Hi, I'd like you to start on our follow-me camera robot. It's for people who want to be in their own videos while their hands are busy with a pram, a dog or a run. It's a small robot on two wheeled legs that balances, follows its owner outdoors and films them from a head that turns. It should have a friendly face, and no cables should show. We sell it under our own brand and a contract manufacturer builds it, about 30,000 a year. So I want bought parts that are easy to source, and units that can be tested on the bench before final assembly. It's a mid-priced product: cost matters, but it mustn't feel like a toy.

It has to keep up with a fast runner or slow cyclist, so 7 m/s on a level path, and run for 1.5 hours on a charge. It should hop up a 150 mm kerb and get back on its wheels after a fall. It'll meet paving, gravel dust and lawns with dew on them, but we won't sell it for rain. Parked, it must fit a day bag: at most 230 mm wide, 170 mm long and 220 mm high, and under 2 kg.

We need 4K video. The head should turn at least 80 degrees to each side, and the camera should look 30 degrees up without the robot's own face in the picture. Owners must be able to swap the battery and change a wheel without tools. They also need to reach a microSD card (15 x 11 x 1 mm) and a USB-C port (opening 9 x 3.3 mm) from outside.

**Design reasoning**

## What the kerb and the bag ask of the legs

I design for 1.9 kg, which weighs 18.6 N, or 9.3 N a wheel. Three cases size the legs.

- **Standing low.** Parked, the thigh reaches 70 mm rearward. The hip must hold 9.3 N x 0.070 m = 0.65 N m.
- **Hopping.** A rise of 150 mm after an 86 mm push needs 18.6 N x 0.236 m = 4.4 J.
- **Running.** 7 m/s on a 70 mm wheel is 1,910 rpm.

Two 72 mm links with a knee range of 40 to 140 degrees give a hip-to-axle reach of 49 to 135 mm. That is the 86 mm push, and parked, the robot is 197 mm high, under the bag's 220.

## Where the motors go

| Choice | Taken | Alternative, and why it loses |
|---|---|---|
| Knee drive | Beside the hip drive in the body, with a rod to the knee | At the knee: stator and rotor alone add 65 g that must swing with the leg, and a 57 mm housing on a 37.5 mm thigh is exposed in falls |
| Leg reduction | One planetary stage, 6:1 | Direct drive: the motor holds 0.15 N m, against 0.65 |
| Wheel drive | Motor in the hub | Belt from the hip axis: a third motor there takes 17 mm a side even without gears, so about 258 mm, over 230 |
| Cells in series | Four, 14.4 V, 36 Wh | Three: 27 Wh, but 20 W for 1.5 h takes 30 Wh |
| Tilt | Camera alone, inside the head | Whole head: about 130 g; if that lies 20 mm off the axis, it needs 0.026 N m, and a second neck joint |

The four leg drives share motor, housing and gears, and lie on the hip axis, two a side. They bolt to a central die-cast frame. Their motor modules differ only by a bush in the knee's and a film on the hip's, so one bench can build and test them all.

## Getting torque to hip and knee

Sun 20, planets 40 and ring 100 teeth give 1 + 100/20 = 6. At 10 A the motor gives 0.46 N m, so each of three planets takes 0.46 / 3 / 0.005 = 31 N at the sun. A single stage can be driven backwards, so a landing can turn the motors.

| Axis | Needed | Given, lasting / peak |
|---|---|---|
| Hip | 0.65 N m parked, without the spring | 0.85 / 2.6 N m |
| Knee | 9.3 N x 61 mm = 0.57 N m parked, without the spring | 0.85 / 2.6 N m |
| Wheel | 0.065 N m, for a 1-in-10 slope and as much drag again | 0.12 / 0.35 N m |
| Pan | Friction and harness; the axis is upright | 0.03 / 0.06 N m |
| Tilt | 1.2 g at 3 mm = 0.00004 N m, plus the bending of flex and heat strap, to be tested | 0.001 / 0.002 N m |

In the crouch, the two leg drives push each wheel down with 2 x 2.6 / 0.1353 m = 38 N. That is 77 N in all, over four times the weight. Over the stroke each drive turns 50 degrees (0.873 rad), so four give 4 x 2.6 x 0.873 = 9.1 J before losses, against 4.4 J needed.

The rod joins two 12.5 mm levers in a parallelogram. Its arm is shortest at both ends of knee travel: 12.5 x sin 40° = 8.03 mm, so it carries 2.6 / 0.00803 = 324 N. Its bar, 3 x 4.6 mm and set 1.4 mm off the line of pull to clear the spring strut, sees about 66 MPa.

In the crouch, that strut pushes the knee open with 4 N/mm x 16.9 mm = 68 N at 6.4 mm, or 0.43 N m. It leaves the hip motor about 0.22 N m to hold, which saves battery.

The thigh runs on two 25 x 32 x 4 bearings with centres 14.4 mm apart. The 38 N push acts 45.4 mm outboard of their middle. The rod's pull also tips the shaft that turns the crank, whose inner end is loaded with 324 x 13.4 / 43 = 101 N, 35.5 mm inboard of it. Together that makes 4.5 N m in the crouch, so the inner bearing takes about 350 N, direct load included. With the leg stretched, the same torque pushes the wheel down with 2 x 2.6 / 0.0492 = 106 N. With the rod's pull that makes 8.3 N m, or 8.3 / 0.0144 = 580 N a bearing. Almost touching, with centres 4.8 mm apart, the bearings would save 19 mm of the robot's 224 mm width, but take 1.7 kN each, above the static rating of so thin a bearing. Landings will load them more: this is the leg's weak spot. The landing load still has to be worked out, and only 6 mm of width is left for it.

## Wheels meant to come off by hand

The wheel motor's 2,200 rpm gives 8 m/s. The three-spoked dish is itself the nut, on an M4 thread with a locking patch. Three pegs carry the torque, so the nut only clamps. The rim's skirt and lip run round and inside the motor drum as a two-turn labyrinth, and the wheel's driver board is varnished against dew once its leads are soldered.

## A head that looks up from shin height

The neck motor has a hollow shaft for the head's harness. A lug meets a stop at 90 degrees each way, so a hand can't twist the harness off. The camera tilts close behind a window that leans back 15 degrees. Its view clears the frame from 8 degrees down to 37 up; beyond that, the picture is cropped. Card slot, USB-C and microphone are in the back of the head. The ears are soft, since they stand highest and take knocks in a fall.

## What the main pieces are made of

At 30,000 a year, tools pay for themselves on nearly everything.

| Pieces | Material | Process, and what it asks |
|---|---|---|
| Body and head shells, hip discs, thigh panels | ASA | Injection moulded; 1 degree draft, slides for side openings |
| Thigh and shank halves, rims, wheel nuts | PA6-GF30 | Injection moulded; thigh and shank in halves that key together |
| Battery case and cap | PC-ABS V0 | Injection moulded, welded |
| Frame, motor housings, hip noses, stator carriers, heat spreader | Aluminium A380 | Die-cast; only seats, mating faces and holes are cut |
| Ring and planet gears, knee carriers, cranks | Sintered steel | Pressed flat; fits reamed, broached or ground |
| Sun shafts; knee shafts | 16MnCr5; 42CrMo4 | Turned, hobbed or milled, hardened, ground |
| Hip flanges | Aluminium 6061-T6 | Turned; both bearing seats in one chucking |
| Thigh plates; knee rods | Steel DC01; C45 | Stamped |
| Knee pins, axles | Stainless 304 | Cold-headed, journals ground |
| Tyres | Natural rubber | Compression moulded |
| Ears, feet, knee stops | TPU | Injection moulded |

Motors, bearings, cells, cameras, blower, plugs and most bushes and screws are bought in catalogue or motor-maker's sizes.

## Cables through turning joints

Each wheel's 2.4 mm cable runs through a 2.7 mm liner inside the hollow knee shaft, to a plug in the thigh. A damaged shank can therefore be unplugged, but to change it the crank must be pulled off its press fit. The head's harness is 2.6 mm thick in a 5.5 mm bore.

## Heat

The processor presses through a thermal pad on a finned spreader. A blower draws air in under the battery and blows it up the fins, and it leaves above the battery.

## Building it

1. Build and run four motor modules on the bench.
2. Stack each side on the frame: knee motor, ring, carrier, hip motor, ring, hip nose. Housings, rings and nose each centre on the last, and three long M2.5 screws clamp a side; a fourth follows with the belly.
3. Thread the wheel leads, then fit boards, belly, battery and upper shell.
4. Screw on the inner thighs, add each finished shank, plug in its lead and close the thigh.
5. Fit wheels, then the head, and calibrate.

The battery slides out rearward once its latch is pressed.

## Check against the brief

| Target | Verdict |
|---|---|
| 230 x 170 x 220 mm parked | Missed: it fits only in the crouch, at 224 x 153 x 197 mm, ears included, if the landing load doesn't ask for more width. Switched off and lifted, the struts push the knees open with 0.43 N m each, so no robot may ship until each leg has a catch that holds it folded. Where the catch grips, and how it lets go before the motors start, has to be worked out; the model doesn't have it yet |
| Under 2 kg | Not shown: 1.9 kg with all leads is an estimate, and the catches come on top; to be worked out with them and weighed |
| 7 m/s | Met on paper only down to about 13 V: 8 m/s at 14.4 V, and 200 rpm less per volt. The charge at which it must slow down has to be worked out and tested |
| 1.5 h | Not shown: 36 Wh allow 24 W, but the 20 W is an estimate. At 7 m/s, the drag allowed for above takes 13 W at the wheels alone; the whole draw has to be added up and measured |
| 150 mm kerb | To be tested: 9.1 J against 4.4 J, before losses, but the landing load on the hip bearings still has to be worked out |
| Getting up after a fall | To be tested; the hip swings 200 degrees for it |
| Dust and dew | To be tested: the hip's seal is only a 0.5 mm gap, and the cooling air isn't filtered; the inlet needs a filter before release |
| 4K; 80 degrees aside; 30 up | Met: 4K module; 90; 37 |
| Battery and wheel without tools | Battery: met, by a 2.3 mm press on its latch. Wheel: to be tested, whether a hand on the 48 mm nut overcomes its locking patch |
| Card and USB-C | Met, in the back of the head: openings of 12.4 x 2.1 and 9.2 x 3.4 mm |
| No cables showing | To be checked on a sample: the knee's lead may be glimpsed through the thigh's open underside, which then needs a cover |
| Friendly face | To be tested on users |
| Following and balancing | To be tested: the model shows cameras and drives, but no software |
| Units tested on the bench | Met: motor modules, shanks and battery |
| Bought parts easy to source | To be confirmed, above all for the frameless motors |
| Mid-priced, but no toy | Not costed: parts and tools have to be, against a target price still to be asked of the client. Users must judge the feel |

Two more points stay open. The rotor sensors repeat every 360 / (7 x 6) = 8.6 degrees of the joint, so at power-up the legs creep to their stops to find zero, with a force that must be limited for fingers' sake. There are no brakes, so the robot can't stand on its wheels when switched off; how it lies down before the battery is flat has to be worked out. 
One thing I don't accept is a robot that can't be stopped from afar: nobody can hold the battery's button when it runs off at 7 m/s. So a bought 2.4 GHz stop button on a wrist strap has to come in the box, paired with the robot's radio; it isn't in the model yet. When it is pressed, or its signal is lost for 0.3 s, the motion board brakes the wheels to a halt, and the robot stands balancing until the owner frees it. Without that signal it doesn't set off. At 7 m/s a lost link costs 0.3 x 7 = 2.1 m, and braking at 3 m/s² another 7² / (2 x 3) = 8.2 m, so about 10 m in all; range and stopping distance are to be tested.

design.py (build123d, millimetres) builds the pieces and their assembly, and ends with product, the parts list, where each made piece names the folder of its shop programs. Its other words: bodies: what moves as one, the first standing still; joins: how the copies of a body hold; joints: a tree, each at 0 in the pose drawn; stops: copies that meet at the end of a range; loops: pins that close a linkage; couples: gears, screws, belts and cables; rolls: how it runs on the floor; springs: their two ends; cables: drawn only; order: each copy with the way it comes from, and how far; show: about six seconds of the product at work; along: threaded on before the wire is fixed; yearly: how many are made in a year; spec: the ratings, loads, sizes and flows of such a product; drives: what moves each axis; balances: it walks, flies, swims or balances. Part 1 of 4:

FILE: design.py
"""Wheel-legged camera companion robot: two legs with hip, knee and wheel, a panning head and a tilting camera."""
import math
from functools import cache

from build123d import *


# Body and head: x to the robot's left, y rearward, z up, from the middle of the hip axis.
# Legs: X along the link, Y across it, Z outward along the joint axes, from the robot's middle plane.

ADD, CUT, KEEP = Mode.ADD, Mode.SUBTRACT, Mode.INTERSECT
SIDES = (1, -1)  # left, right
DRAFT = 1  # degrees, on mouldings
CAST_DRAFT = 2  # degrees, on die castings
PIN_DRAFT = 0.6  # degrees, on bosses, ribs and cored holes
SHUT_DRAFT = 3  # degrees, on the edges of openings, where the mould's halves shut on each other
INSIDE_R, ROOT_R = 0.8, 0.5  # where a moulding's walls meet, and at the root of a rib or flange
GATE_ROOM = 0.7  # for what is left of a gate
BIG = 400  # a length that reaches through everything

# Skeleton
LINK = 72  # hip to knee, and knee to wheel
THIGH_ANGLE = -12  # from the rearward level; both legs stand alike on an even floor
KNEE_ANGLE = 43.5  # between the links
KNEE_RANGE = (40, 140)  # a rubber pad ends each way
HIP_RANGE = (-140, 60)  # a rib on the thigh ends each way
TYRE_R, TYRE_W = 35, 22
WHEEL_X = 100.6
PAN_Y, PAN_RANGE = 3, 90
TILT_AT, TILT_ANGLE, TILT_RANGE = (-46, -9), 15, (-20, 45)  # the lens sweeps close behind the glass; its view is clear of the frame from -8 to 37, and is cropped beyond

# Body
WALL, BODY_EDGE = 1.8, 3.5
BODY_PLAN = [(-31.5, -62.2), (31.5, -62.2), (50, -31), (50, 32), (39.5, 60), (-39.5, 60)]
BODY_TOP, BODY_BOTTOM = 41.5, -38
SEAM_Z = -12.5
SEAM = [(-80, -24.3), (-54, -24.3), (-51, -22.6), (-33, -22.6), (-31.5, SEAM_Z), (80, SEAM_Z)]
WALL_FOOT = (-24.3, -22.6, SEAM_Z, SEAM_Z, SEAM_Z)  # where each wall is widest
ROOF = ((17, 25.5), (17.5, 19), (20, 17), (31, 7), (36.5, 18))  # each wall's crease, and its facet's run inward
KEEL = ((-26.7, 26), (-24.8, 19), (-21.5, 20), (-25, 14), (-33, 10))
RING_X, RING_R, RING_SLOPE, RING_BORE = 53.2, 27.9, 18, 25.7  # the ring round each hip disc
HIP_OPENING, RING_BLEND = 47, 5
NAV_AT, NAV_Y, NAV_D, NAV_BOSS, NAV_BLEND = (29, -14.7), -63.8, 13, 17.4, 3  # navigation lenses
FEET = [(s * x, y) for x, y in ((23, -21.4), (25, 44)) for s in SIDES]
FOOT_BOSS, FOOT_Z, FOOT_D, FOOT_H, FOOT_STEM = (16.5, 13.5), -42, 11, 2.5, 6
INLETS, INLET = range(-10, 11, 4), (2.6, 50.5, 57.3)  # air comes in under the battery: width, front, back
OUTLETS, OUTLET = [s * x for x in range(10, 31, 4) for s in SIDES], (2.4, 31.4, 35.4)  # and leaves above it: width, bottom, top

# Head, from eye level
EYE_Z, EYE_X = 69, 32
HEAD_WALL = 1.7
BARREL_R, BARREL_BACK, BARREL_EDGE = 20.8, -2.5, 4
FACE_Y, RIM_Y, EYE_D = -47.5, -50.7, 34.4
BRIDGE_TOP, BRIDGE_BOTTOM, EYE_BLEND = 19.4, -20, 1.3
CHEEK_SEAM, HOOD_SEAM = -41, -7
BULGE_W, BULGE_H, BULGE_BACK, BULGE_CORNER = 69, 38, 33, 9
NECK_D, NECK_BOTTOM, NECK_FLARE = 47.5, -26.9, 3.5
WINDOW_AT, WINDOW = (-52.4, -7.5), (17, 13)
NOSE, NOSE_WALL = (22, 18), 1.3
GRILLE = (2.4, 1.8, 4.4)  # under the chin: the middle hole, the six round it, and their radius
EAR = [(7.5, -14), (14, -19.8), (27.5, -19.5), (47, 4), (57.5, 30), (41.5, 41), (10, 11)]
EAR_X = (34.6, 39.5, 42.2)  # inner face, edge, outer face
EAR_LAND, EAR_FACETS = 0.8, (4, 5, 3, 3, 3, 8.5, 7)  # the blunt edge, and each edge's facet's run inward

# Thigh
THIGH_WALL, THIGH_EDGE = 1.7, 2.2
THIGH_X = (64.8, 67.2, 69.6, 86.1)  # inner face, floor, seam, outer face
THIGH = [(-24.5, 18), (-24.5, 1), (9.5, -10.5), (76, -10.5), (87.9, -1), (87.9, 16), (73, 27), (-12, 27)]
THIGH_BEVELS = {0: (81.9, 13), 3: (83.6, 3), 4: (82.2, 6), 5: (81.9, 8), 6: (81.6, 8), 7: (81.6, 10)}  # by edge: where it starts, and its run
THIGH_NOTCH = [(-10, -6.8), (13.4, -6.8), (16, -10.5)]  # under the hip
NOTCH_SLOPE = 11
THIGH_OPENING = [(18.5, -20), (91.5, -20), (91.5, -3.1), (84.8, 1.1), (78, 1.1), (70, -5), (18.5, -5)]  # its slanted end backs up the buffer, 7 degrees on
DISC_R, DISC_FROM, DISC_TO = 25.7, RING_X + 0.5, 70.6  # clear of the hip ring
PANEL = [(-16.3, 5), (-12, 2.3), (10.5, 2.3), (10.5, 23.8), (-9.5, 23.8), (-16.3, 19.5)]

# Shank and wheel
SHANK_X = (71.6, 76.1, 82.8)  # inner face, seam, outer face
SHANK_W = (15, 18)  # at the knee and at the drum
DRUM_R, CAP_R, CAP_X = 23, 15, 70.6
RIM_R, RIM_SEAT, RIM_BORE = 29, 27, 24.5
RIM_SKIRT = (23.4, 1.4)  # the ring round the drum: its bore, and how far it stands out of the tyre
DISH_FLOOR, DISH_R = 103.3, 17.5
SPOKES, SPOKE_ANGLE = (0, 157, 203), 66
TREAD_ROWS, TREAD_COUNT = (-6.8, -3.4, 0, 3.4, 6.8), 48

# Interference of press fits, on the diameter
PRESS, SEAT_PRESS, MOULD_PRESS = 0.02, 0.01, 0.05  # SEAT_PRESS: bearings in N7 bores, the dowel and the crank; MOULD_PRESS: the knee's pin and bushes
# Mouldings crack under more, so what is pressed into them is also captive at both ends.

# Screws in plastic: 2 mm, thread-forming. Machine screws, knee screws and axles come with a locking patch on the thread.
PILOT, CLEAR, BOSS, HEAD_ROOM = 1.6, 2.2, 4.2, 4.3

# Leg drives, along the hip axis from the back of each driver board; the gears are greased for life
DRIVE_X = (4, 25)  # knee drive, hip drive
MODULE, SUN_TEETH, PLANET_TEETH, RING_TEETH, BACKLASH = 0.5, 20, 40, 100, 0.05
RATIO = 1 + RING_TEETH / SUN_TEETH
ORBIT = MODULE * (SUN_TEETH + PLANET_TEETH) / 2
PLANETS, PLANET_PIN = (0, 120, 240), (4, 6)
PLANET_BUSH = (4.04, 6)  # its bore, sized with a ball after pressing, and its H7 seat
HOUSING_Z = (-2.5, -1.5, 12.3, 13.9, 14.9)  # rear lip, rear face, floor, front face, front lip
HOUSING_R, HOUSING_BORE, GEAR_R = 28.7, 26.1, 27.2
RING_W, GEAR_Z, GEAR_W = 5.6, 14.2, 4
RING_SPIGOT, RING_FLANGE, RING_DOWEL = (0.1, 1), 28.4, (2, 6)  # a spigot's end and its root, from the floor of its seat; the dowel stands on the flange's rim
SEAT_PLAY, LEAD_IN, CAST_STOCK = 0.04, 0.3, 0.3  # a ring gear's seat is milled from the casting
CARRIER_Z, CARRIER_T = 18.4, 2.2
TIES = [(s * 27.2, t * 16.4) for s in SIDES for t in SIDES]
TIE_EAR, TIE_HOLE, TIE_SEAT, TIE_LENGTH = 3, 2.7, 3.3, 45
STATOR = (16, 41, 5.25, 5.5, 1.25)  # bore, diameter, back of the stack, stack, end windings
ROTOR_D, ROTOR_Z = 46, (1.2, 2.7, 3.7, 11.2)  # hub, back of the bell, its inside, its mouth
ROTOR_BEARING, ROTOR_BEARING_Z = (8, 12, 3.5, 13.6, 0.8), 4.1  # MF128: bore, outside, width, flange, its width
ROTOR_MAGNET = (20, 0.6)  # outside, thickness; its rim runs over the angle sensor
SUN_BORE, KNEE_SHAFT, KNEE_HEX, CRANK_HEX, CABLE_BORE = 6.4, 6, 5, 5.5, 3.3
PILOT_BUSH, THRUST_WASHER, INSULATOR_T = (5, 5), (6.1, 9, 0.4), 0.2  # the knee shaft's inner bearing: bore, length; its outward stop: bore, outside, thickness
CIRCLIP = (4.8, 0.7, 0.6, 0.8)  # DIN 471 5 x 0.6: the groove's diameter and width, the ring's thickness, the shaft beyond
LINER, LINER_FROM = (2.7, 3.2), 9  # it keeps the wheel's cable off the spinning sun shaft
DRIVER_R, DRIVER_T, DRIVER_HOLE, DRIVER_TAB = 25.2, 1, 14.8, (30.5, 12)
LEG_DRIVER_T = 0.8  # thinner than the wheels' and the eyes' boards, so that its parts clear the rotor's bell
DRIVER_SCREWS = [(27, 65), (27, 245)]  # radius, angle
HIP_BEARING, HIP_BEARING_X = (25, 32, 4, 34, 1), (46, 64.4)  # F6705
NOSE_X, NOSE_R, NOSE_EARS = (44.5, 46.5, 47.6), 18.8, 46.1
HIP_RIB, HIP_FIN = (20.5, 23, 60.2), (65, 3, 56.1)  # on the thigh: its radii and its end; on the nose: the angle of its face, its thickness, and where along the draft it has it
SHAFT_BEARING, FLANGE_END = (6, 15, 5), 65.2  # 696
FLANGE_PCD, FLANGE_SCREWS, FLANGE_DOWEL = 20, (60, 180, 300), (2, 8)
PLATE, COUNTERSINK = (14.4, 4, 10.5, 1.5), 5.5  # the thigh plate: reach, corner, hole, thickness; for ISO 7046 M2.5
CLAMP_SLEEVE = (2.6, 4, 2)  # it takes a screw's force through a moulding

# Frame and boards
WEB = [(-35.8, -18), (-24, -22), (-10, -28), (26, -28), (30, -19), (30, 19), (22.4, 20.4), (22.4, 32), (-12, 32), (-24, 22), (-35.8, 18)]
WEB_T, WEB_WINDOW, WEB_SPIGOT = 3, 44, 0.8
SHELF = (15.5, -12, 22.4, 30, 33.5)  # half width, front, back, underside, top
BAR, STANDOFF = (21, WEB[0][0], -30.8, 6.2), (5.5, 1.2)  # half length, front, back, height; the bosses that hold the motion board off the metal
BEAM = (39, 23.5, -27.5, 4.6)  # half length, y, underside, height
BEAM_SCREWS = [(s * x, BEAM[1]) for x in (19.3, 36) for s in SIDES]
CHIN_SCREWS, CHIN_Z = [(s * 19.3, -56.9) for s in SIDES], -23.5
SHELL_SCREWS, SHELL_JOINT = [(s * x, y) for x, y in ((39.5, -34.5), (41.7, 36)) for s in SIDES], 14
SIDE_SCREW, SIDE_SEAT = TIES[3], NOSE_EARS + CLAMP_SLEEVE[2]
STACK_SCREWS = [(s * 17, t * 15) for s in SIDES for t in SIDES]  # x, z
BOARD_T, MOTION_BOARD, VISION_BOARD, STACK_GAP = 1.2, (58, 50), (62, 42), 6
MOTION_Y = BAR[1] - STANDOFF[1]
VISION_Y = MOTION_Y - BOARD_T - STACK_GAP
SPREADER_Y, SPREADER_T, SPREADER_HALF = VISION_Y - BOARD_T - 5, 2, 22
PROCESSOR, THERMAL_PAD, PAD_GAP = (15, 1.4), 1.5, 1.2
NAV_TAIL = 7
BLOWER, BLOWER_AT = (25, 4, 17), (0, -21, BODY_BOTTOM + WALL)  # side, height, intake
DUCT_WALL, DUCT_TOP = 1, -29
AERIAL, AERIAL_AT = (10, 30, 0.2), (-24, 2, BODY_TOP - WALL)
PAN_D, PAN_BASE, PAN_BORE, PAN_Z = 28, 29, 5.5, (SHELF[4], 35, 38, 46.5)
PAN_FEET = [(s * 11.8, PAN_Y + t * 11.8) for s in SIDES for t in SIDES]
PAN_SCREWS = [(s * 5.7, PAN_Y + t * 5.7) for s in SIDES for t in SIDES]
PAN_LUG, PAN_STOP = (2, 17, 42.5), (18.6, 1.8, 6, 45)  # under the head: width, inner radius, lower end; on the body: radius, width, length, top
PLUG_SCREWS, PLUG_Z = [(s * 6, 20) for s in SIDES], 23.6

CASE = (35.7, -20.9, 28.5)  # half width, bottom, top
CASE_Y, CASE_WALL = (31, 60.2, 61.7, 73.5), 1.5  # front, flange, weld, back
CAP = (36, -26, 30.5)
BAY_GAP = 0.3
CELL, CELL_Y, CELL_Z = (18.4, 65), (42.2, 60.8), 9.3  # 18650
CRADLE_X, CRADLE_T, CRADLE_GAP = 27, 1.2, 5  # the ribs end so far before the cells' centres
STRAP = (7, 0.3)
TAB_FOLD, SOLDER_GAP = 3, 0.05  # how far a cell's tab reaches over the board, and the solder under it
PACK_BOARD_X, PACK_BOARD_Z, PACK_BOARD_Y = CELL[1] / 2 - 0.2, 19.6, (33.2, 58)  # its edge clears the tabs' bends
PACK_RIBS, PACK_JAWS = (5.3, 7), (8.1, 9.7)  # in the case and on the cap, from the middle: they hold the board, and the ribs' ends guide the latch
BAY_RAIL = (33, 59, 1.4, 16)  # front, back, thickness, and the upper one's lower edge
LATCH_Y, LATCH_Z, LATCH_TRAVEL = (53.2, 57.2, 61.8, 69.5), (22.4, 26.1, 28.4, 32.8), 2.3
LATCH_HALF, LATCH_PLAY = 6.7, 0.1
LATCH_SPRING = (4.5, 0.45, 30.5)  # outside, wire, its upper seat
SWITCH_AT = (20, 22.5)

CRANK, CRANK_X, LINK_PIN = 12.5, (69.1, 73.1), 3
CRANK_HUB, CRANK_HUB_X, CRANK_EYE, CRANK_ROOM = 4.8, (66.2, CRANK_X[1]), 3.2, 0.3  # the hub reaches through the thigh plate, since the rod pulls beside the arm
SHANK_PINS = [(-CRANK, 0), (8.5, 0)]  # for the rod and for the strut
ROD_T, ROD_W, ROD_EYE, BUSH_D = 3, 4.6, 4.9, 4.5
SLOT_X, SLOT_END = (74.4, 77.8), 23
SHANK_PIN_X, SHANK_PIN_LENGTH = (71.7, 73), 8  # where each begins; the strut's pin sits deeper in the outer half, which holds it
PIN_SLOT = (3.4, 3.04)  # the strut's pin clocks the inner half in it: along the shank, across
LEVER_EYE, LEVER_X = 3.4, (70.8, 80.5)
STRUT_AT, STRUT_ARM = (16, -1.5), SHANK_PINS[1][0]
BARREL = (14.2, 12.1, 3.2, 4.5, 28.5)  # outside, bore, closed end, floor, mouth
PLUNGER = (11.8, 9.7, 17.6, 18.9, 44)
STRUT_BARB, STRUT_WINDOW = (2.4, 2, 0.9), (5, 21.7, 2.4)  # length, width, height; from, to, width. They keep the strut shut, 0.7 longer than it is in the open knee
STRUT_SPRING = (9.4, 1.3, 13.5, 43.5)  # outside, wire, coils, free length; shot-peened, 4 N/mm
KNEE_BUSH, KNEE_HUB_X, KNEE_PLAY = (5, 7, 4, 11, 1), 69.4, 0.1  # bore, outside, length, flange, its thickness
KNEE_PIN = (4.96, 8, 1, 84.6)  # journal, head, its thickness, and the end on which the knee screw seats
KNEE_SCREW, KNEE_SOCKET = (10, 1.7, 5), (2.5, 1.2)  # M3: head, its height, length; across flats, depth
FOLD_PAD, FOLD_TOP = (6.5, 28, 1.8), 85.9  # on the shank: half width, far end, wall
BUFFER, BUFFER_WAY, LEVER_TOE = (3.6, 6.4, 71.2), 210, 67.7  # in the thigh: depth, width, top; the lever's toe strikes it
LEG_SOCKET, LEG_SOCKET_AT, LEG_SOCKET_X, LEG_LUG = (9, 9.5, 4.6), (19, 11.7), 80.4, (3, 7.3, 1.2)  # its lug: the screw's place, and its thickness
THIGH_SCREWS, THIGH_JOINT, PANEL_T = [(-6.4, 20), (6.5, 20)], 78.6, 1.3
THIGH_PEGS = [(-19.5, 12), (40, 22.3), (72, 22.3)]
THIGH_RIB, THIGH_RIB_BEND = 1.7, (STRUT_AT[0], 10.5)  # thickness; where one turns round the crank
THIGH_RIB_TOPS = (77, 73, 71.2)  # between the screws' bosses, under the rod, and to the pegs
THIGH_SOCKET = (4.4, 1.2)  # for each screw's boss: bore, depth
DISC_PEGS = [(-11, -14), (11, -14)]
SHANK_SCREWS, SHANK_NOTCH = [(29, 0), (50, 0)], (3, 15)
SHANK_RIB = (1.4, 20)  # from the strut's pin, between the cable's two ways: thickness, end
SHANK_KEYS, SHANK_KEY, KEY_PLAY = (27, 36.5, 46), (4.5, 1.2, 2, 1.1), 0.04  # along both walls: length, thickness, height, and how far they lie under the flank
DRUM_FLOOR, DRUM_TO, DRUM_MOUTH = (80.2, 82.2), 98.9, (21.7, 2.4)  # the mouth's radius and depth
RIM_LIP = (20.45, 21.35, 2.2)  # it runs in the drum's mouth, as the second turn of the labyrinth
WHEEL_BEARING, WHEEL_BEARING_X = (6, 13, 5, 15, 1.1), (80.2, 97.7)  # F686-2RS
WHEEL_STATOR = (16, 35, 87.9, 8, 1.8)
WHEEL_ROTOR_D, WHEEL_ROTOR_X = 40.5, (101, 99.3, 98.1, 87.1)
CARRIER_SCREWS, CARRIER_FLANGE = [(10.4, a) for a in (0, 120, 240)], (13.3, 85.7)
WHEEL_BOARD_R, WHEEL_BOARD_X, WHEEL_BOARD_SCREWS = 17.3, 74.7, [(0, s * 13.3) for s in SIDES]
AXLE_X = (79.2, 100.8, 107)  # head, shoulder, tip
RIM_WEB, RIM_RELIEF, RIM_PEGS = (99.3, 101.3), 15, [(12, a) for a in (0, 120, 240)]

# Inside the head
NECK_FLOOR = PAN_Z[3] - EYE_Z
EYE_LEDGE, EYE_HOLE, EYE_BOARD_Y, EYE_BOARD_D, EYE_SCREWS = -46.9, 30.6, -38, 29.4, [(s * 11.9, 0) for s in SIDES]
HEAD_SCREWS = [(50.9, -9.2), (32.8, 11)]  # seat x, y; the rear pair lies under the ears
HEAD_SCREW_Z = -3.3
HOOD_GATE, HOOD_END = 5, -6.6  # the gate's land: its width, and its face, flush with the hood's rearmost point
HEAD_BOARD, HEAD_BOARD_Z = (24, -18.5, 30.8), -1.7
PORT_TONGUE = (15, 31.6)  # the board reaches into the wall under its two ports: half width, end
HEAD_POSTS = [(s * 20.5, y) for y in (-15, 22) for s in SIDES]
CARD_SLOT, USB_SLOT = (-7, 12.4, 2.1), (8.5, 9.2, 3.4)  # microSD card 11 x 1, USB-C 9 x 3.3: x, width, height
USB_MOUTH, CARD_END = BULGE_BACK - 0.3, BULGE_BACK - 0.4
NAIL_NOTCH, MIC_PORT = (8, -1.9, 3.1), (17.5, 1, -3.4)  # for pushing the card: width, bottom, top; the microphone's: x, width, bottom
EAR_PEG, EAR_PLUGS, EAR_PLUG_D, EAR_BARB = (17, 26, 2.2), [(20, 7.5), (19, -8)], 4.5, 0.8
TILT_MOTOR_D, TILT_STATOR_D, TILT_X, TILT_SHAFT = 10, 8.8, (4.25, 5.45, 5.7, 7.5, 9.8), 2  # cradle floor, rotor, stator
CAMERA = (8.5, 3, 7, 5.2, 4.6)  # square, half depth, lens, its reach, its nose
HEAT_STRAP = (0.2, 1.5, 10)  # three loose graphite foils, 8 wide: their thickness together, how far under the flex they leave the camera, and the length that sticks to the head board
YOKE_T, YOKE_Z, YOKE_SCREWS = 1.2, -6, [(20, -29), (20, -22.5)]
TILT_SCREWS = [(TILT_AT[0] + 2.4, TILT_AT[1] + s * 2) for s in SIDES]
SPEAKER_AT, SPEAKER = (0, -29.3, -17.6), (15, 11, 3)

# Where the leads meet the boards, in each board's own plane
MOTION_WINDOW = (7, -5, 7)  # half width, bottom, top
HIP_SOCKET, KNEE_SOCKET_Z, WHEEL_SOCKET, PACK_PADS, PACK_SIGNAL = -4, 13, (8, -1), (11, 21.5), (-21, 22)
NAV_SOCKET, HARNESS_Z, RADIO_Z, BLOWER_SOCKET = -3, 4, -12.4, 10
PIGTAIL_PADS, PHASE_PADS = -28.4, (23.6, 17)  # the phases: radius, angle between them
WHEEL_LEADS, WHEEL_PHASE_ANGLE = (15.2, 0), 21
EYE_SOCKET, CAMERA_SOCKET, TILT_SOCKET, SPEAKER_SOCKET = -6.5, -3, 10, -9.5
SENSE_PADS, SWITCH_PADS = [(-29.6, CELL_Y[0]), (29.6, 51.5), (-29.6, 55)], (SWITCH_AT[0], 55.5)


def sin(angle):
    return math.sin(math.radians(angle))


def cos(angle):
    return math.cos(math.radians(angle))


def tan(angle):
    return math.tan(math.radians(angle))


def polar(radius, angle, centre=(0, 0)):
    return (centre[0] + radius * cos(angle), centre[1] + radius * sin(angle))


SHANK_ANGLE = THIGH_ANGLE + 180 + KNEE_ANGLE
KNEE_AT = polar(LINK, THIGH_ANGLE)
WHEEL_AT = polar(LINK, SHANK_ANGLE, KNEE_AT)
HIP_Z = TYRE_R - WHEEL_AT[1]
ALONG_X = Plane.YZ  # sketch in (y, z), build along x
ALONG_Y = Plane((0, 0, 0), x_dir=(0, 0, 1), z_dir=(0, 1, 0))  # sketch in (z, x), build along y


def outline(points, corner=0, grow=0):
    """A point (x, y, radius) is a rounded corner."""
    with BuildSketch() as shape:
        Polygon(*(p[:2] for p in points), align=None)
        for x, y, radius in (p for p in points if len(p) > 2):
            fillet(shape.vertices().sort_by_distance((x, y, 0))[0], radius)
        if grow:
            offset(amount=grow, kind=Kind.INTERSECTION)
        if corner:
            fillet(shape.vertices(), corner)
    return shape.sketch


def rectangle(x0, x1, y0, y1, corner=0):
    (x0, x1), (y0, y1) = sorted((x0, x1)), sorted((y0, y1))
    return outline([(x0, y0), (x1, y0), (x1, y1), (x0, y1)], corner)


def link_outline(a, ra, b, rb):
    """Two circles and the straight flanks between them."""
    way = math.degrees(math.atan2(b[1] - a[1], b[0] - a[0]))
    flank = math.degrees(math.acos((ra - rb) / math.dist(a, b)))
    with BuildSketch() as shape:
        with BuildLine():
            Line(polar(ra, way - flank, a), polar(rb, way - flank, b))
            ThreePointArc(polar(rb, way - flank, b), polar(rb, way, b), polar(rb, way + flank, b))
            Line(polar(rb, way + flank, b), polar(ra, way + flank, a))
            ThreePointArc(polar(ra, way + flank, a), polar(ra, way + 180, a), polar(ra, way - flank, a))
        make_face()
    return shape.sketch


def post(d, z0, z1, slope=0, mode=ADD):
    """A round post or hole at the current locations: d across at z0, and narrower by the slope toward z1."""
    tip = d - 2 * abs(z1 - z0) * tan(slope)
    with Locations((0, 0, (z0 + z1) / 2)):
        if slope:
            Cone(*(v / 2 for v in ((d, tip) if z1 > z0 else (tip, d))), abs(z1 - z0), mode=mode)
        else:
            Cylinder(d / 2, abs(z1 - z0), mode=mode)


def prism(shape, z0, z1, slope=0, plane=Plane.XY):
    """The shape at z0, carried to z1, its sides leaning in by the slope."""
    with BuildPart() as solid:
        extrude(shape.moved(Pos(0, 0, z0)), amount=abs(z1 - z0), dir=(0, 0, z1 - z0))
        if slope:
            sides = [f for f in solid.faces() if abs(f.normal_at().Z) < 0.5]
            draft(sides, Plane((0, 0, z0), z_dir=(0, 0, z1 - z0)), slope)
    return solid.part.moved(plane.location)


def cup(shape, z0, z1, slope, radius, plane=Plane.XY):
    """A prism whose edge at z1 is rounded."""
    with BuildPart() as solid:
        slab(shape, z0, z1, slope)
        fillet(edges().group_by(Axis.Z)[-1 if z1 > z0 else 0], radius)
    return solid.part.moved(plane.location)


def slab(shape, z0, z1, slope=0, mode=ADD, plane=Plane.XY):
    add(prism(shape, z0, z1, slope, plane), mode=mode)


def block(x0, x1, y0, y1, z0, z1, slope=0, mode=ADD):
    slab(rectangle(x0, x1, y0, y1), z0, z1, slope, mode)


def spun(profile):
    """A solid of revolution about Z. A point (r, z, radius) is a rounded corner."""
    with BuildPart() as solid:
        with BuildSketch(Plane.XZ) as section:
            Polygon(*(p[:2] for p in profile), align=None)
            for r, z, radius in (p for p in profile if len(p) > 2):
                fillet(section.vertices().sort_by_distance((r, z, 0))[0], radius)
        revolve(axis=Axis.Z)
    return solid.part


def turned(profile, mode=ADD):
    add(spun(profile), mode=mode)


def on(plane, *points):
    """Locations on a plane, for posts along its normal."""
    return Locations(*(plane.location * Pos(*p) for p in points))


def wall_plane(a, b, z, lean):
    """The plane through the edge a-b at height z, leaning inward by so many degrees as it rises."""
    out = Vector(b[1] - a[1], a[0] - b[0]).normalized()
    return Plane((*a, z), z_dir=out * cos(lean) + Vector(0, 0, sin(lean)))


def faceted(planes, edge, wall, notch=()):
    """What lies behind all the planes, less what lies before all of the notch, with rounded edges; thinner all round by wall."""
    inset = max(edge, wall)
    with BuildPart() as solid:
        Box(BIG, BIG, BIG)
        for plane in planes:
            split(bisect_by=plane.offset(-inset), keep=Keep.BOTTOM)
        if notch:
            with BuildPart(mode=CUT):
                Box(BIG, BIG, BIG)
                for plane in notch:
                    split(bisect_by=plane.offset(-inset), keep=Keep.TOP)
        if inset > wall:
            offset(amount=inset - wall, kind=Kind.ARC)
    return solid.part


def mirrored(piece, plane=Plane.XY):
    with BuildPart() as other:
        add(piece)
        mirror(about=plane, mode=Mode.REPLACE)
    return other.part


# ---------------------------------------------------------------- outer forms

def body_planes(way):
    """Walls, facets and roof of the upper shell (way 1) or of the belly (way -1)."""
    end, facets = (BODY_TOP, ROOF) if way > 0 else (BODY_BOTTOM, KEEL)
    planes = [Plane((0, 0, end), z_dir=(0, 0, way)), Plane((0, 0, -way * 60), z_dir=(0, 0, -way))]
    for a, b, foot, (crease, run) in zip(BODY_PLAN, BODY_PLAN[1:], WALL_FOOT, facets):
        lean = math.degrees(math.atan2(run, abs(end - crease)))
        for p, q in {(a, b), ((-b[0], b[1]), (-a[0], a[1]))}:
            planes += [wall_plane(p, q, foot, way * DRAFT), wall_plane(p, q, crease, way * lean)]
    return planes


@cache
def hip_barrel(way, wall):
    """The cone that narrows from the body's side to the hip ring."""
    side = BODY_PLAN[2][0]
    radius = lambda x: RING_R + (RING_X - x) * tan(RING_SLOPE) - wall / cos(RING_SLOPE)
    with BuildPart() as barrel:
        with on(ALONG_X, (0, 0)):
            if wall:
                turned([(0, 30), (radius(30), 30), (radius(side), side), (0, side)])
            else:
                turned([(0, 30), (radius(30), 30), (radius(RING_X), RING_X, 0.8), (0, RING_X)])
        if wall:
            split(bisect_by=wall_plane(*BODY_PLAN[2:4], SEAM_Z, way * DRAFT).offset(-wall - 0.1), keep=Keep.BOTTOM)
        mirror(about=Plane.YZ)
    return barrel.part


@cache
def body_form(way, wall=0):
    with BuildPart() as form:
        add(faceted(body_planes(way), BODY_EDGE, wall))
        add(hip_barrel(way, wall))
        if not wall:
            fillet(edges(Select.NEW), RING_BLEND)
    return form.part


def below_seam(shift=0):
    return prism(outline([(y, z + shift) for y, z in SEAM] + [(SEAM[-1][0], -BIG / 2), (SEAM[0][0], -BIG / 2)]), -BIG / 2, BIG / 2, plane=ALONG_X)


def barrel_radius(y):
    return BARREL_R - (HOOD_SEAM - y) * tan(PIN_DRAFT)


def bridge(back, wall=0, chin=0):
    with BuildPart() as form:
        rise = (FACE_Y - HOOD_SEAM) * tan(PIN_DRAFT)
        slab(rectangle(BRIDGE_BOTTOM - rise + wall, BRIDGE_TOP + rise - wall, -EYE_X, EYE_X), FACE_Y + wall + 0.2, back, -PIN_DRAFT, plane=ALONG_Y)
        lower, upper = edges().filter_by(Axis.X).group_by(Axis.Y)[0].sort_by(Axis.Z)
        fillet(upper, 5 - wall)
        if chin:
            fillet(lower, chin)
    return form.part


@cache
def head_form(way, wall=0):
    """Two barrels and the bridge between them; way 1 or -1 gives the back its draft for the crown or the base."""
    back, front = BARREL_BACK - wall, FACE_Y + wall
    with BuildPart() as form:
        with on(ALONG_Y, (0, EYE_X), (0, -EYE_X)):
            turned([(0, front), (barrel_radius(front) - wall, front), (barrel_radius(back) - wall, back, BARREL_EDGE - wall), (6, back + 1), (0, back + 1)])
        add(bridge(back - 3 * abs(way), wall))
        if way:
            with BuildPart():
                slab(rectangle(-BULGE_H / 2 + wall, BULGE_H / 2 - wall, -BULGE_W / 2 + wall, BULGE_W / 2 - wall), -12, BULGE_BACK + 2, plane=ALONG_Y)
                for a, b in (((BULGE_W / 2, 0), (BULGE_W / 2, 1)), ((1, BULGE_BACK), (0, BULGE_BACK)), ((-BULGE_W / 2, 1), (-BULGE_W / 2, 0))):
                    split(bisect_by=wall_plane(a, b, 0, way * DRAFT).offset(-wall - 0.001), keep=Keep.BOTTOM)
                split(bisect_by=Plane((0, 0, -way), z_dir=(0, 0, way)))
                fillet([e for e in edges() if e.center().Y > 0 and e.center().Z * way > 0], BULGE_CORNER - wall)
    return form.part


def window_plane():
    return Plane((0, *WINDOW_AT), x_dir=(1, 0, 0), z_dir=(0, -cos(TILT_ANGLE), sin(TILT_ANGLE)))


def nose_form(wall=0):
    """The slanted seat of the camera window, between the eyes."""
    with BuildPart() as nose:
        with BuildSketch(window_plane().offset(-wall)):
            RectangleRounded(NOSE[0] - 2 * wall, NOSE[1] - 2 * wall, 2.5 - wall / 2)
        with BuildSketch(Plane((0, FACE_Y + 1 + wall, WINDOW_AT[1] - 0.6), x_dir=(1, 0, 0), z_dir=(0, -1, 0))):
            RectangleRounded(NOSE[0] + 6 - 2 * wall, NOSE[1] + 4.6 - 2 * wall, 3.5 - wall / 2)
        loft(ruled=True)
    return nose.part


def face_form():
    """The barrels end in the eyes' rims, and blend into the bridge."""
    with BuildPart() as form:
        with on(ALONG_Y, (0, EYE_X), (0, -EYE_X)):
            turned([(0, FACE_Y), (EYE_D / 2, FACE_Y), (EYE_D / 2 + 0.1, RIM_Y, 0.7), (barrel_radius(RIM_Y), RIM_Y, 1.8), (barrel_radius(0), 0), (0, 0)])
        add(bridge(BARREL_BACK, chin=1.5))
        fillet([e for e in edges(Select.NEW) if e.center().Y < HOOD_SEAM], EYE_BLEND)
    return form.part


def thigh_planes():
    _, _, seam, face = THIGH_X
    planes = [Plane((0, 0, face)), Plane((0, 0, seam - 10), z_dir=(0, 0, -1))]
    for k, (a, b) in enumerate(zip(THIGH, THIGH[1:] + THIGH[:1])):
        planes.append(wall_plane(a, b, seam, NOTCH_SLOPE / 2 if k == 1 else DRAFT))
        if k in THIGH_BEVELS:
            start, run = THIGH_BEVELS[k]
            planes.append(wall_plane(a, b, start, math.degrees(math.atan2(run, face - start))))
    return planes


@cache
def thigh_form(wall=0):
    a, b, c = THIGH_NOTCH
    return faceted(thigh_planes(), THIGH_EDGE, wall, (wall_plane(a, b, THIGH_X[2], NOTCH_SLOPE), wall_plane(b, c, THIGH_X[2], 2 * DRAFT)))


def shank_outline(wall=0):
    return link_outline((0, 0), SHANK_W[0] / 2 - wall, (LINK, 0), SHANK_W[1] / 2 - wall)


# ---------------------------------------------------------------- body

def hip_openings():
    for side in SIDES:
        with on(ALONG_X, (0, 0)):
            post(2 * RING_BORE + 0.1, side * (RING_X + 1), side * (BODY_PLAN[2][0] + 0.2), DRAFT, CUT)
            post(HIP_OPENING, side * RING_X, side * 44, mode=CUT)


def battery_bay(way):
    """The opening in the rear wall, wider toward the seam."""
    half, bottom, top = CASE
    block(-half - BAY_GAP, half + BAY_GAP, 55, 65, top + BAY_GAP if way > 0 else bottom - BAY_GAP, SEAM_Z - way, -PIN_DRAFT if way > 0 else -SHUT_DRAFT, CUT)


def outlet_slots():
    width, bottom, top = OUTLET
    return [prism(rectangle(bottom, top, x - width / 2, x + width / 2, 0.6), 62, 55, PIN_DRAFT, ALONG_Y) for x in OUTLETS]


def bay_rails(edge, end, front=BAY_RAIL[0]):
    """Beside the battery, from their edge to the shell; they lean in as the case narrows toward its nose."""
    _, back, thickness, _ = BAY_RAIL
    face = lambda y: CASE[0] + BAY_GAP - (CASE_Y[1] - y) * tan(PIN_DRAFT)
    for side in SIDES:
        corners = [(face(front), front), (face(front) + thickness, front), (face(back) + thickness, back), (face(back), back)]
        slab(outline([(side * x, y) for x, y in corners[::side]]), edge, end, -PIN_DRAFT)


@cache
def make_upper_shell():
    with BuildPart() as shell:
        add(body_form(1))
        with on(ALONG_Y, *((NAV_AT[1], s * NAV_AT[0]) for s in SIDES)):
            turned([(0, NAV_Y), (NAV_BOSS / 2, NAV_Y, 1.2), (NAV_BOSS / 2 + 0.7, -46), (0, -46)])
        fillet(edges(Select.NEW), NAV_BLEND)
        add(body_form(1, WALL), mode=CUT)
        add(below_seam(), mode=CUT)
        with BuildPart():  # screw bosses and the battery's upper guides
            with Locations(*SHELL_SCREWS):
                post(BOSS, SHELL_JOINT, BODY_TOP, -PIN_DRAFT)
            for side in SIDES:
                block(side * 23.5, side * 24.5, 33, 59, CASE[2] + BAY_GAP, BODY_TOP, -PIN_DRAFT)
            bay_rails(BAY_RAIL[3], BODY_TOP)
            add(faceted(body_planes(1), BODY_EDGE, WALL / 2), mode=KEEP)
        with Locations(*SHELL_SCREWS):
            post(PILOT, SHELL_JOINT, SHELL_JOINT + 7.2, mode=CUT)
        with on(ALONG_Y, *((NAV_AT[1], s * NAV_AT[0]) for s in SIDES)):
            post(NAV_D + 0.15, NAV_Y, -50, PIN_DRAFT, CUT)
        with Locations((0, PAN_Y)):
            post(PAN_D + 1.6, BODY_TOP - 3, BODY_TOP + 1, mode=CUT)
        radius, width, length, top = PAN_STOP
        for side in SIDES:  # the head's lug meets these, so a hand can't twist the harness off
            face = PAN_Y - PAN_LUG[0] / 2
            block(side * (radius - width / 2), side * (radius + width / 2), face - length, face, BODY_TOP, top, PIN_DRAFT)
        add(outlet_slots(), mode=CUT)
        hip_openings()
        battery_bay(1)
    return shell.part


@cache
def make_belly():
    seats = [(SHELL_SCREWS, SHELL_JOINT), (BEAM_SCREWS, BEAM[2]), (CHIN_SCREWS, CHIN_Z)]
    with BuildPart() as belly:
        add(body_form(-1))
        with Locations(*FEET):
            turned([(0, BODY_BOTTOM + 6), (FOOT_BOSS[0] / 2 + 0.6, BODY_BOTTOM + 6), (FOOT_BOSS[0] / 2 + 0.4, BODY_BOTTOM + 1.2), (FOOT_BOSS[1] / 2, FOOT_Z, 0.8), (0, FOOT_Z)])
        add(body_form(-1, WALL), mode=CUT)
        add(below_seam(), mode=KEEP)
        with BuildPart():  # screw tubes, the pads of the side screws and the battery's lower guides
            for places, top in seats:
                with Locations(*places):
                    post(HEAD_ROOM + 2.3, top, BODY_BOTTOM, -PIN_DRAFT)
            for side in SIDES:
                block(side * NOSE_X[1], side * 49.5, SIDE_SCREW[0] - 3.2, SIDE_SCREW[0] + 3.2, SEAM_Z, -30)
                block(side * 14.2, side * 15.2, 33, 59, CASE[1] - BAY_GAP, BODY_BOTTOM, -PIN_DRAFT)
            bay_rails(SEAM_Z, BODY_BOTTOM, SHELL_SCREWS[-1][1] + 4)
            add(faceted(body_planes(-1), BODY_EDGE, WALL / 2), mode=KEEP)
        with Locations(*FEET):
            post(FOOT_BOSS[1] - 2.6, FOOT_Z + WALL, BODY_BOTTOM + 4, -12, CUT)
            post(FOOT_STEM, FOOT_Z, BODY_BOTTOM, mode=CUT)
        for places, top in seats:
            with Locations(*places):
                post(HEAD_ROOM, top - 1.6, FOOT_Z + 2, -PIN_DRAFT, CUT)
                post(CLEAR, top, top - 2, mode=CUT)
        for side in SIDES:
            with on(ALONG_X, SIDE_SCREW):
                post(5, side * SIDE_SEAT, side * RING_X, -DRAFT, CUT)
                post(CLAMP_SLEEVE[1] + 0.1, side * 44, side * RING_X, mode=CUT)
        for x in INLETS:
            slab(rectangle(x - INLET[0] / 2, x + INLET[0] / 2, *INLET[1:], 0.5), BODY_BOTTOM, BODY_BOTTOM + 7, PIN_DRAFT, CUT)
        hip_openings()
        battery_bay(-1)
    return belly.part


@cache
def make_foot():
    r, stem = FOOT_D / 2, FOOT_STEM / 2
    return spun([(0, -FOOT_H), (r - 0.2, -FOOT_H, 0.8), (r, 0), (stem, 0), (stem, WALL), (stem + 0.6, WALL), (stem + 0.6, WALL + 0.4), (stem - 0.8, WALL + 2), (0, WALL + 2)])


def duct_form(wall=0):
    """From the blower's nozzle back through the belly's wall."""
    half = BLOWER[0] / 2 + 0.2 + DUCT_WALL - wall
    return cup(rectangle(-half, half, BLOWER_AT[1] - BLOWER[0] / 2 + 2 + wall, 65), BLOWER_AT[2], DUCT_TOP - wall, DRAFT, 1.5 * DUCT_WALL - wall)


def duct_mouth():
    half, (_, y, floor) = BLOWER[0] / 2 + 0.2, BLOWER_AT
    return prism(rectangle(-half, half, y - half, y - half + 4), floor + BLOWER[1], floor, -SHUT_DRAFT)


@cache
def make_air_duct():
    """A tray upside down on the belly's floor: the blower under it draws from the inlet slots, and blows forward and up the spreader's fins."""
    with BuildPart() as duct:
        add(duct_form())
        add(duct_form(DUCT_WALL), mode=CUT)
        add(duct_mouth(), mode=CUT)
        add(faceted(body_planes(-1), BODY_EDGE, WALL), mode=KEEP)
    return duct.part


def frame_arm(y0, y1, z0, z1, half, flat):
    """A bar to both sides of the web, drafted but for the face that lies toward flat."""
    y0, y1, z0, z1 = y0 + 2 * min(flat[1], 0), y1 + 2 * max(flat[1], 0), z0 + 2 * min(flat[2], 0), z1 + 2 * max(flat[2], 0)
    with BuildPart() as arm:
        slab(rectangle(y0, y1, z0, z1, 0.9), 0, half, min(CAST_DRAFT, 40 / half), plane=ALONG_X)
        corner = (0, y1 if flat[1] > 0 else y0, z1 if flat[2] > 0 else z0)
        split(bisect_by=Plane(corner, z_dir=flat).offset(-2), keep=Keep.BOTTOM)
        mirror(about=Plane.YZ)
    return arm.part


@cache
def frame_casting():
    with BuildPart() as frame:
        with BuildSketch(mode=Mode.PRIVATE) as web:
            add(outline(WEB))
            Circle(WEB_WINDOW / 2, mode=CUT)
            add(rectangle(-50, 0, -9, 9), mode=CUT)  # cables leave forward
            add(rectangle(PAN_Y - 3.5, PAN_Y + 3.5, 0, 40), mode=CUT)  # and up to the head
        with BuildSketch(mode=Mode.PRIVATE) as spigot:  # it centres each knee motor, and a key clocks it
            Circle(GEAR_R - 0.1)
            add(rectangle(0, RING_FLANGE + 1, -RING_DOWEL[0] / 2, RING_DOWEL[0] / 2))
        for face in web.sketch.faces():
            slab(face, 0, WEB_T / 2 + WEB_SPIGOT, CAST_DRAFT, plane=ALONG_X)
        with BuildPart(mode=KEEP):
            block(0, WEB_T / 2, -BIG, BIG, -BIG, BIG)
            slab(spigot.sketch, WEB_T / 2, WEB_T / 2 + WEB_SPIGOT, CAST_DRAFT, plane=ALONG_X)
        mirror(about=Plane.YZ)
        for side in SIDES:
            with on(ALONG_X, *TIES):
                post(2 * TIE_EAR + 0.3, 0, side * (DRIVE_X[0] + TIE_SEAT), CAST_DRAFT)
        add(frame_arm(*SHELF[1:], SHELF[0], (0, 0, 1)))
        for _, z in STACK_SCREWS[:2]:
            add(frame_arm(BAR[1], BAR[2], z - BAR[3] / 2, z + BAR[3] / 2, BAR[0], (0, -1, 0)))
        with on(ALONG_Y, *((z, x) for x, z in STACK_SCREWS)):
            post(STANDOFF[0], BAR[1] + 0.5, MOTION_Y, CAST_DRAFT)
        add(frame_arm(BEAM[1] - 3.3, BEAM[1] + 3.3, BEAM[2], BEAM[2] + BEAM[3], BEAM[0], (0, 0, -1)))
    return frame.part


@cache
def make_frame():
    """The keel: the drives bolt to both its sides, the pan motor stands on its shelf and the boards on its bars."""
    with BuildPart() as frame:
        add(frame_casting())
        with on(ALONG_X, *TIES):
            post(2.5, -10, 10, mode=CUT)
        with on(ALONG_Y, *((z, x) for x, z in STACK_SCREWS)):
            post(2.5, MOTION_Y, BAR[2], mode=CUT)
        with Locations(*PAN_FEET, *PLUG_SCREWS):
            post(2, SHELF[3], SHELF[4], mode=CUT)
        with Locations((0, PAN_Y)):
            post(PAN_BORE + 1, SHELF[3] - 1, SHELF[4], mode=CUT)
        with Locations(*BEAM_SCREWS):
            post(2, BEAM[2], BEAM[2] + BEAM[3], mode=CUT)
    return frame.part


@cache
def spreader_casting():
    back, front = SPREADER_Y, SPREADER_Y - SPREADER_T
    with BuildPart() as spreader:
        slab(rectangle(CHIN_Z - 3, 19, -SPREADER_HALF, SPREADER_HALF, 3), front, back, plane=ALONG_Y)
        with on(ALONG_Y, *((z, x) for x, z in STACK_SCREWS)):
            post(6, back, VISION_Y - BOARD_T, CAST_DRAFT)
        slab(rectangle(-8.5, 8.5, -8.5, 8.5, 1.5), back, VISION_Y - BOARD_T - PROCESSOR[1] - PAD_GAP, CAST_DRAFT, plane=ALONG_Y)
        for x in range(-12, 13, 4):
            slab(rectangle(-21, 13, x - 0.9, x + 0.9), front, front - 5, CAST_DRAFT, plane=ALONG_Y)
        for x, y in CHIN_SCREWS:
            slab(rectangle(CHIN_Z - 1, CHIN_Z + 4.2, x - 2.6, x + 2.6), front, y - 2.4, CAST_DRAFT, plane=ALONG_Y)
        split(bisect_by=Plane.XY.offset(CHIN_Z))
    return spreader.part


@cache
def make_heat_spreader():
    """Cools the processor and ties the frame's front to the belly."""
    with BuildPart() as spreader:
        add(spreader_casting())
        with on(ALONG_Y, *((z, x) for x, z in STACK_SCREWS)):
            post(TIE_HOLE, SPREADER_Y - SPREADER_T, VISION_Y, mode=CUT)
        with Locations(*CHIN_SCREWS):
            post(2, CHIN_Z, CHIN_Z + 5, mode=CUT)
    return spreader.part


def bare_board(shape, thickness, holes, d):
    with BuildPart() as board:
        extrude(shape, amount=thickness, dir=(0, 0, 1))
        if holes:
            with Locations(*holes):
                post(d, 0, thickness, mode=CUT)
    return board.part


@cache
def make_motion_board():
    half, bottom, top = MOTION_WINDOW
    with BuildSketch() as shape:
        RectangleRounded(*MOTION_BOARD, 3)
        add(rectangle(-half, half, bottom, top, 2), mode=CUT)
    return bare_board(shape.sketch, BOARD_T, STACK_SCREWS, TIE_HOLE)


@cache
def make_vision_board():
    with BuildSketch() as shape:
        RectangleRounded(*VISION_BOARD, 3)
    return bare_board(shape.sketch, BOARD_T, STACK_SCREWS, TIE_HOLE)


# ---------------------------------------------------------------- battery

def case_outline(size, wall=0, corner=3):
    half, bottom, top = size
    return rectangle(bottom + wall, top - wall, -half + wall, half - wall, corner - wall)


def case_form(wall=0):
    front, flange, weld, _ = CASE_Y
    return cup(case_outline(CASE, wall), weld if wall else flange, front + wall, PIN_DRAFT, CASE_WALL + INSIDE_R - wall, ALONG_Y)


def cell_cradles(cells, floor, tip, bottom, top):
    """Two ribs with rounded roots on a floor, hollowed for the pair of cells at y = cells, with room for the glue."""
    half, foot, sunk = CRADLE_T / 2, CRADLE_T / 2 + INSIDE_R, floor - math.copysign(0.5, tip - floor)
    flank = [(foot, sunk), (foot, floor), (half, floor, ROOT_R), (half - abs(tip - floor) * tan(PIN_DRAFT), tip)]
    with BuildPart() as ribs:
        with Locations((CRADLE_X, 0), (-CRADLE_X, 0)):
            slab(outline([*flank, *((-x, *rest) for x, *rest in reversed(flank))]), bottom, top)
        slab(rectangle(bottom, top, -CELL[1], CELL[1]), sunk, tip, PIN_DRAFT, KEEP, ALONG_Y)
        with on(ALONG_X, (cells, CELL_Z), (cells, -CELL_Z)):
            post(CELL[0] + 0.1, -CELL[1], CELL[1], mode=CUT)
    return ribs.part


def latch_slot():
    return prism(rectangle(LATCH_Z[0], 40, -3.7, 3.7), LATCH_Y[0] - 0.3, CASE_Y[2] + 1, -SHUT_DRAFT, ALONG_Y)


def button_slot():
    return prism(rectangle(CAP[2] - 1.8, 40, -4.4, 4.4), LATCH_Y[3] - 0.7, CASE_Y[2] - 1, -SHUT_DRAFT, ALONG_Y)

@cache
def make_battery_case():
    front, flange, weld, _ = CASE_Y
    with BuildPart() as case:
        add(case_form())
        slab(case_outline(CAP, -1, 5), flange, weld, plane=ALONG_Y)
        fillet(faces().filter_by(Axis.Y).sort_by(Axis.Y)[1].inner_wires()[0].edges(), ROOT_R)
        slab(case_outline(CAP, corner=5), front, weld, mode=KEEP, plane=ALONG_Y)
        add(case_form(CASE_WALL), mode=CUT)
        with BuildSketch(ALONG_Y.offset(weld)):  # a tongue centres the cap for welding
            add(case_outline(CAP, CASE_WALL + 0.1, 5))
            add(case_outline(CAP, CASE_WALL + 1.2, 5), mode=CUT)
            add(rectangle(CASE[1] + 1, BIG, -BIG, BIG), mode=CUT)
        extrude(amount=1.2)
        add(cell_cradles(CELL_Y[0], front + CASE_WALL, CELL_Y[0] - CRADLE_GAP, CASE[1] + 1, PACK_BOARD_Z))  # the board lies on them
        with BuildPart():
            for x0, x1 in ((side * PACK_RIBS[0], side * PACK_RIBS[1]) for side in SIDES):
                slab(rectangle(PACK_BOARD_Z + BOARD_T + 0.05, CASE[2] - 0.9, x0, x1), front + 1, weld, PIN_DRAFT, plane=ALONG_Y)
                slab(rectangle(PACK_BOARD_Z - 1, PLUG_Z, x0, x1), front + 1, PACK_BOARD_Y[0] - 0.05, PIN_DRAFT, plane=ALONG_Y)  # the board's front stop
        fillet(edges(Select.NEW).filter_by_position(Axis.Y, front, flange).filter_by_position(Axis.X, -PACK_JAWS[0], PACK_JAWS[0]).filter_by_position(Axis.Z, 0, CASE[2] - 1), ROOT_R)
        hole = rectangle(PLUG_Z - 2.1, PLUG_Z + 2.1, -4.5, 4.5, 1)
        slab(hole, front - 1, front + 2, mode=CUT, plane=ALONG_Y)
        slab(hole, front + CASE_WALL / 2, front - 0.1, -55, CUT, ALONG_Y)  # a funnel finds the plug
        add(latch_slot(), mode=CUT)
    return case.part


def cap_form(wall=0):
    with BuildPart() as form:
        slab(case_outline(CAP, wall, 5), CASE_Y[2], CASE_Y[3] - wall, DRAFT, plane=ALONG_Y)
        chamfer(edges().group_by(Axis.Y)[-1], 2.5 - 0.6 * wall)
    return form.part


@cache
def make_battery_cap():
    _, _, weld, back = CASE_Y
    with BuildPart() as cap:
        add(cap_form())
        add(cap_form(CASE_WALL), mode=CUT)
        with BuildPart():  # the latch's guide, and ribs behind the rear cells
            shelf = LATCH_Z[0] - LATCH_TRAVEL
            slab(rectangle(shelf - 1.2, CAP[2] - 1, -PACK_JAWS[0] - 0.3, PACK_JAWS[0] + 0.3), weld, back - 1.2, -PIN_DRAFT, plane=ALONG_Y)
            slab(rectangle(shelf - 0.05, 40, -LATCH_HALF - 0.25, LATCH_HALF + 0.25), weld, back, PIN_DRAFT, CUT, ALONG_Y)
            edge, under, over = PACK_BOARD_Y[1] + 0.05, PACK_BOARD_Z - 0.05, PACK_BOARD_Z + BOARD_T + 0.05
            for side in SIDES:
                slab(rectangle(shelf, CAP[2] - 1.2, side * 3.4, side * 4.6), LATCH_Y[3] + LATCH_PLAY, back - 1.2, plane=ALONG_Y)
                slab(rectangle(under - 1, over + 1.8, side * PACK_JAWS[0], side * PACK_JAWS[1]), back - 1.2, edge - 1.5, PIN_DRAFT, plane=ALONG_Y)
            slab(outline([(edge - 2, under - 0.4), (edge - 1, under), (edge, under), (edge, over), (edge - 1, over), (edge - 2, over + 0.8)]), -12, 12, mode=CUT, plane=ALONG_X)  # the jaws take the plug's push
            add(cell_cradles(CELL_Y[1], back - CASE_WALL, CELL_Y[1] + CRADLE_GAP, -PACK_BOARD_Z, PACK_BOARD_Z))
            split(bisect_by=Plane((0, back - 1, CAP[2] - 3), z_dir=(0, 1, 1)), keep=Keep.BOTTOM)
        floor = faces().filter_by(Axis.Y).filter_by_position(Axis.Y, weld + 1, back - 1).sort_by(SortBy.AREA)[-1]
        fillet([e for e in floor.outer_wire().edges() if abs(e.center().X) < PACK_JAWS[1] and e.center().Z > 0], ROOT_R)
        add(button_slot(), mode=CUT)
        with on(ALONG_Y, SWITCH_AT[::-1]):
            post(8.1, back - 2, back + 1, mode=CUT)
    return cap.part


@cache
def make_battery_latch():
    nose, catch, front, back = LATCH_Y
    bottom, arm, shoulder, top = LATCH_Z
    with BuildPart() as latch:
        slab(rectangle(-LATCH_HALF, LATCH_HALF, front, back, 0.5), shoulder + 0.35, bottom, PIN_DRAFT)
        slab(rectangle(-4.2, 4.2, front, back - 1, 1.2), shoulder, top, DRAFT)
        fillet(edges().group_by(Axis.Z)[-1], 0.8)
        slab(outline([(nose, arm), (front + 0.5, arm), (front + 0.5, shoulder), (catch, shoulder), (catch, shoulder + 1.9), (catch - 0.7, shoulder + 1.9), (nose, shoulder - 0.3)]), -3.4, 3.4, plane=ALONG_X)
        with Locations((0, (front + back - 1) / 2)):
            post(LATCH_SPRING[0] + 0.3, bottom, LATCH_SPRING[2], PIN_DRAFT, CUT)
    return latch.part


def coil(outside, wire, length):
    return spun([(outside / 2 - wire, 0), (outside / 2, 0), (outside / 2, length), (outside / 2 - wire, length)])


LATCH_SPRING_LENGTH = LATCH_SPRING[2] - LATCH_Z[0] + LATCH_TRAVEL


@cache
def make_latch_spring():
    return coil(*LATCH_SPRING[:2], LATCH_SPRING_LENGTH)


STRAP_LENGTH = 2 * CELL_Z + STRAP[0]
TAB_BEND = (-STRAP[1], PACK_BOARD_Z + BOARD_T + SOLDER_GAP - CELL_Z - STRAP[1])  # the bend's centre: z, x


def strip_corners(length):
    half = STRAP[0] / 2
    return [(-half, -half, 1), (length - half, -half, 1), (length - half, half, 1), (-half, half, 1)]


@cache
def make_cell_strap():
    return prism(outline(strip_corners(STRAP_LENGTH)), 0, STRAP[1])


@cache
def make_cell_tab():
    """Its end is folded over the board, and soldered flat on its pad."""
    half, t, (z, x) = STRAP[0] / 2, STRAP[1], TAB_BEND
    with BuildPart() as tab:
        slab(outline([(-half, -half, 1), (x, -half), (x, half), (-half, half, 1)]), 0, t)
        with BuildSketch(ALONG_Y):
            with Locations(TAB_BEND):
                Circle(2 * t)
                Circle(t, mode=CUT)
                Rectangle(2 * t, 2 * t, align=Align.MIN, mode=KEEP)
        extrude(amount=half, both=True)
        slab(outline([(-half, -TAB_FOLD, 1), (half, -TAB_FOLD, 1), (half, z), (-half, z)]), x + t, x + 2 * t, plane=ALONG_X)
    return tab.part


@cache
def make_battery_board():
    with BuildSketch() as shape:
        add(rectangle(-PACK_BOARD_X, PACK_BOARD_X, *PACK_BOARD_Y, 1))
        add(rectangle(CELL[1] / 2 - 8, PACK_BOARD_X, PACK_BOARD_Y[0] + 2, CELL_Y[1] + 4.5, 1))
    return bare_board(shape.sketch, BOARD_T, [], 0)


# ---------------------------------------------------------------- leg drives

def involute_gear(teeth, internal=False):
    """20 degree teeth, one of them on +X; for a ring, the hole whose lobes are its tooth spaces."""
    pitch = MODULE * teeth / 2
    base = pitch * cos(20)
    low, high = (pitch - MODULE, pitch + 1.25 * MODULE) if internal else (pitch - 1.25 * MODULE, pitch + MODULE)
    involute = lambda r: math.degrees(math.tan(a := math.acos(min(1, base / r))) - a)
    half = lambda r: 90 / teeth + math.degrees((BACKLASH if internal else -BACKLASH) / 2 / pitch) + involute(pitch) - involute(r)
    radii, flanks = (low, pitch, high), []
    for k in range(teeth):
        middle = 360 * k / teeth
        up, down = [polar(r, middle - half(r)) for r in radii], [polar(r, middle + half(r)) for r in radii[::-1]]
        flanks += [Edge.make_three_point_arc(*up), Edge.make_line(up[2], down[0]), Edge.make_three_point_arc(*down), Edge.make_line(down[2], polar(low, middle + 360 / teeth - half(low)))]
    return Face(Wire(flanks))


def ear_outline(tie, r=TIE_EAR):
    return link_outline((tie[0] * 0.8, tie[1] * 0.8), r, tie, r)


def ring_seat(floor, lip):
    """Faces a lip and its ears, and bores the recess that centres a ring gear."""
    r, way = GEAR_R + SEAT_PLAY / 2, math.copysign(1, lip - floor)
    turned([(0, floor), (r, floor), (r, lip - way * LEAD_IN), (r + LEAD_IN, lip), (40, lip), (40, lip + way), (0, lip + way)], CUT)


def dowel_notch(floor, lip, side=1):
    """The dowel of a ring gear, or the frame's key, lies in it."""
    half, way = RING_DOWEL[0] / 2 + 0.1, math.copysign(1, lip - floor)
    return prism(rectangle(side * (GEAR_R - 1.5), side * 35, -half, half), floor - way * 0.4, lip + way, -CAST_DRAFT)


@cache
def housing_casting():
    lip, rear, floor, face, front = HOUSING_Z
    _, seat, _, flange, flange_w = ROTOR_BEARING
    hub, _, stack_z, stack, _ = STATOR
    screws, bottom, top = [polar(*p) for p in DRIVER_SCREWS], lip - CAST_STOCK, front + CAST_STOCK
    with BuildPart() as housing:
        post(2 * HOUSING_R, top, bottom, 1.2)
        for tie in TIES:
            slab(ear_outline(tie, TIE_EAR + 0.1), top, TIE_SEAT, 1.5)
        post(2 * HOUSING_BORE + 0.3, bottom, floor, 2.2, CUT)
        with Locations(*screws):
            post(5.6, top, LEG_DRIVER_T, 1.5)
        post(hub + 2.6, floor, stack_z + stack, CAST_DRAFT)
        post(hub - 0.04, stack_z + stack, ROTOR_BEARING_Z + flange_w, PIN_DRAFT)
        post(2 * (GEAR_R - CAST_STOCK), top, face, CAST_DRAFT, CUT)
        add([dowel_notch(face, front), dowel_notch(rear, lip)], mode=CUT)
        for x, y in screws:  # ways for the driver board's tabs
            slab(link_outline((x * 0.8, y * 0.8), 3.2, (x * 1.1, y * 1.1), 3.2), LEG_DRIVER_T, bottom, -CAST_DRAFT, CUT)
        block(-35, -20, -DRIVER_TAB[1] / 2 - 0.3, DRIVER_TAB[1] / 2 + 0.3, 6, bottom, -3, CUT)
        post(seat - 0.6, face, 0, 3, CUT)
        post(flange + 0.4, face - flange_w, front, mode=CUT)
    return housing.part
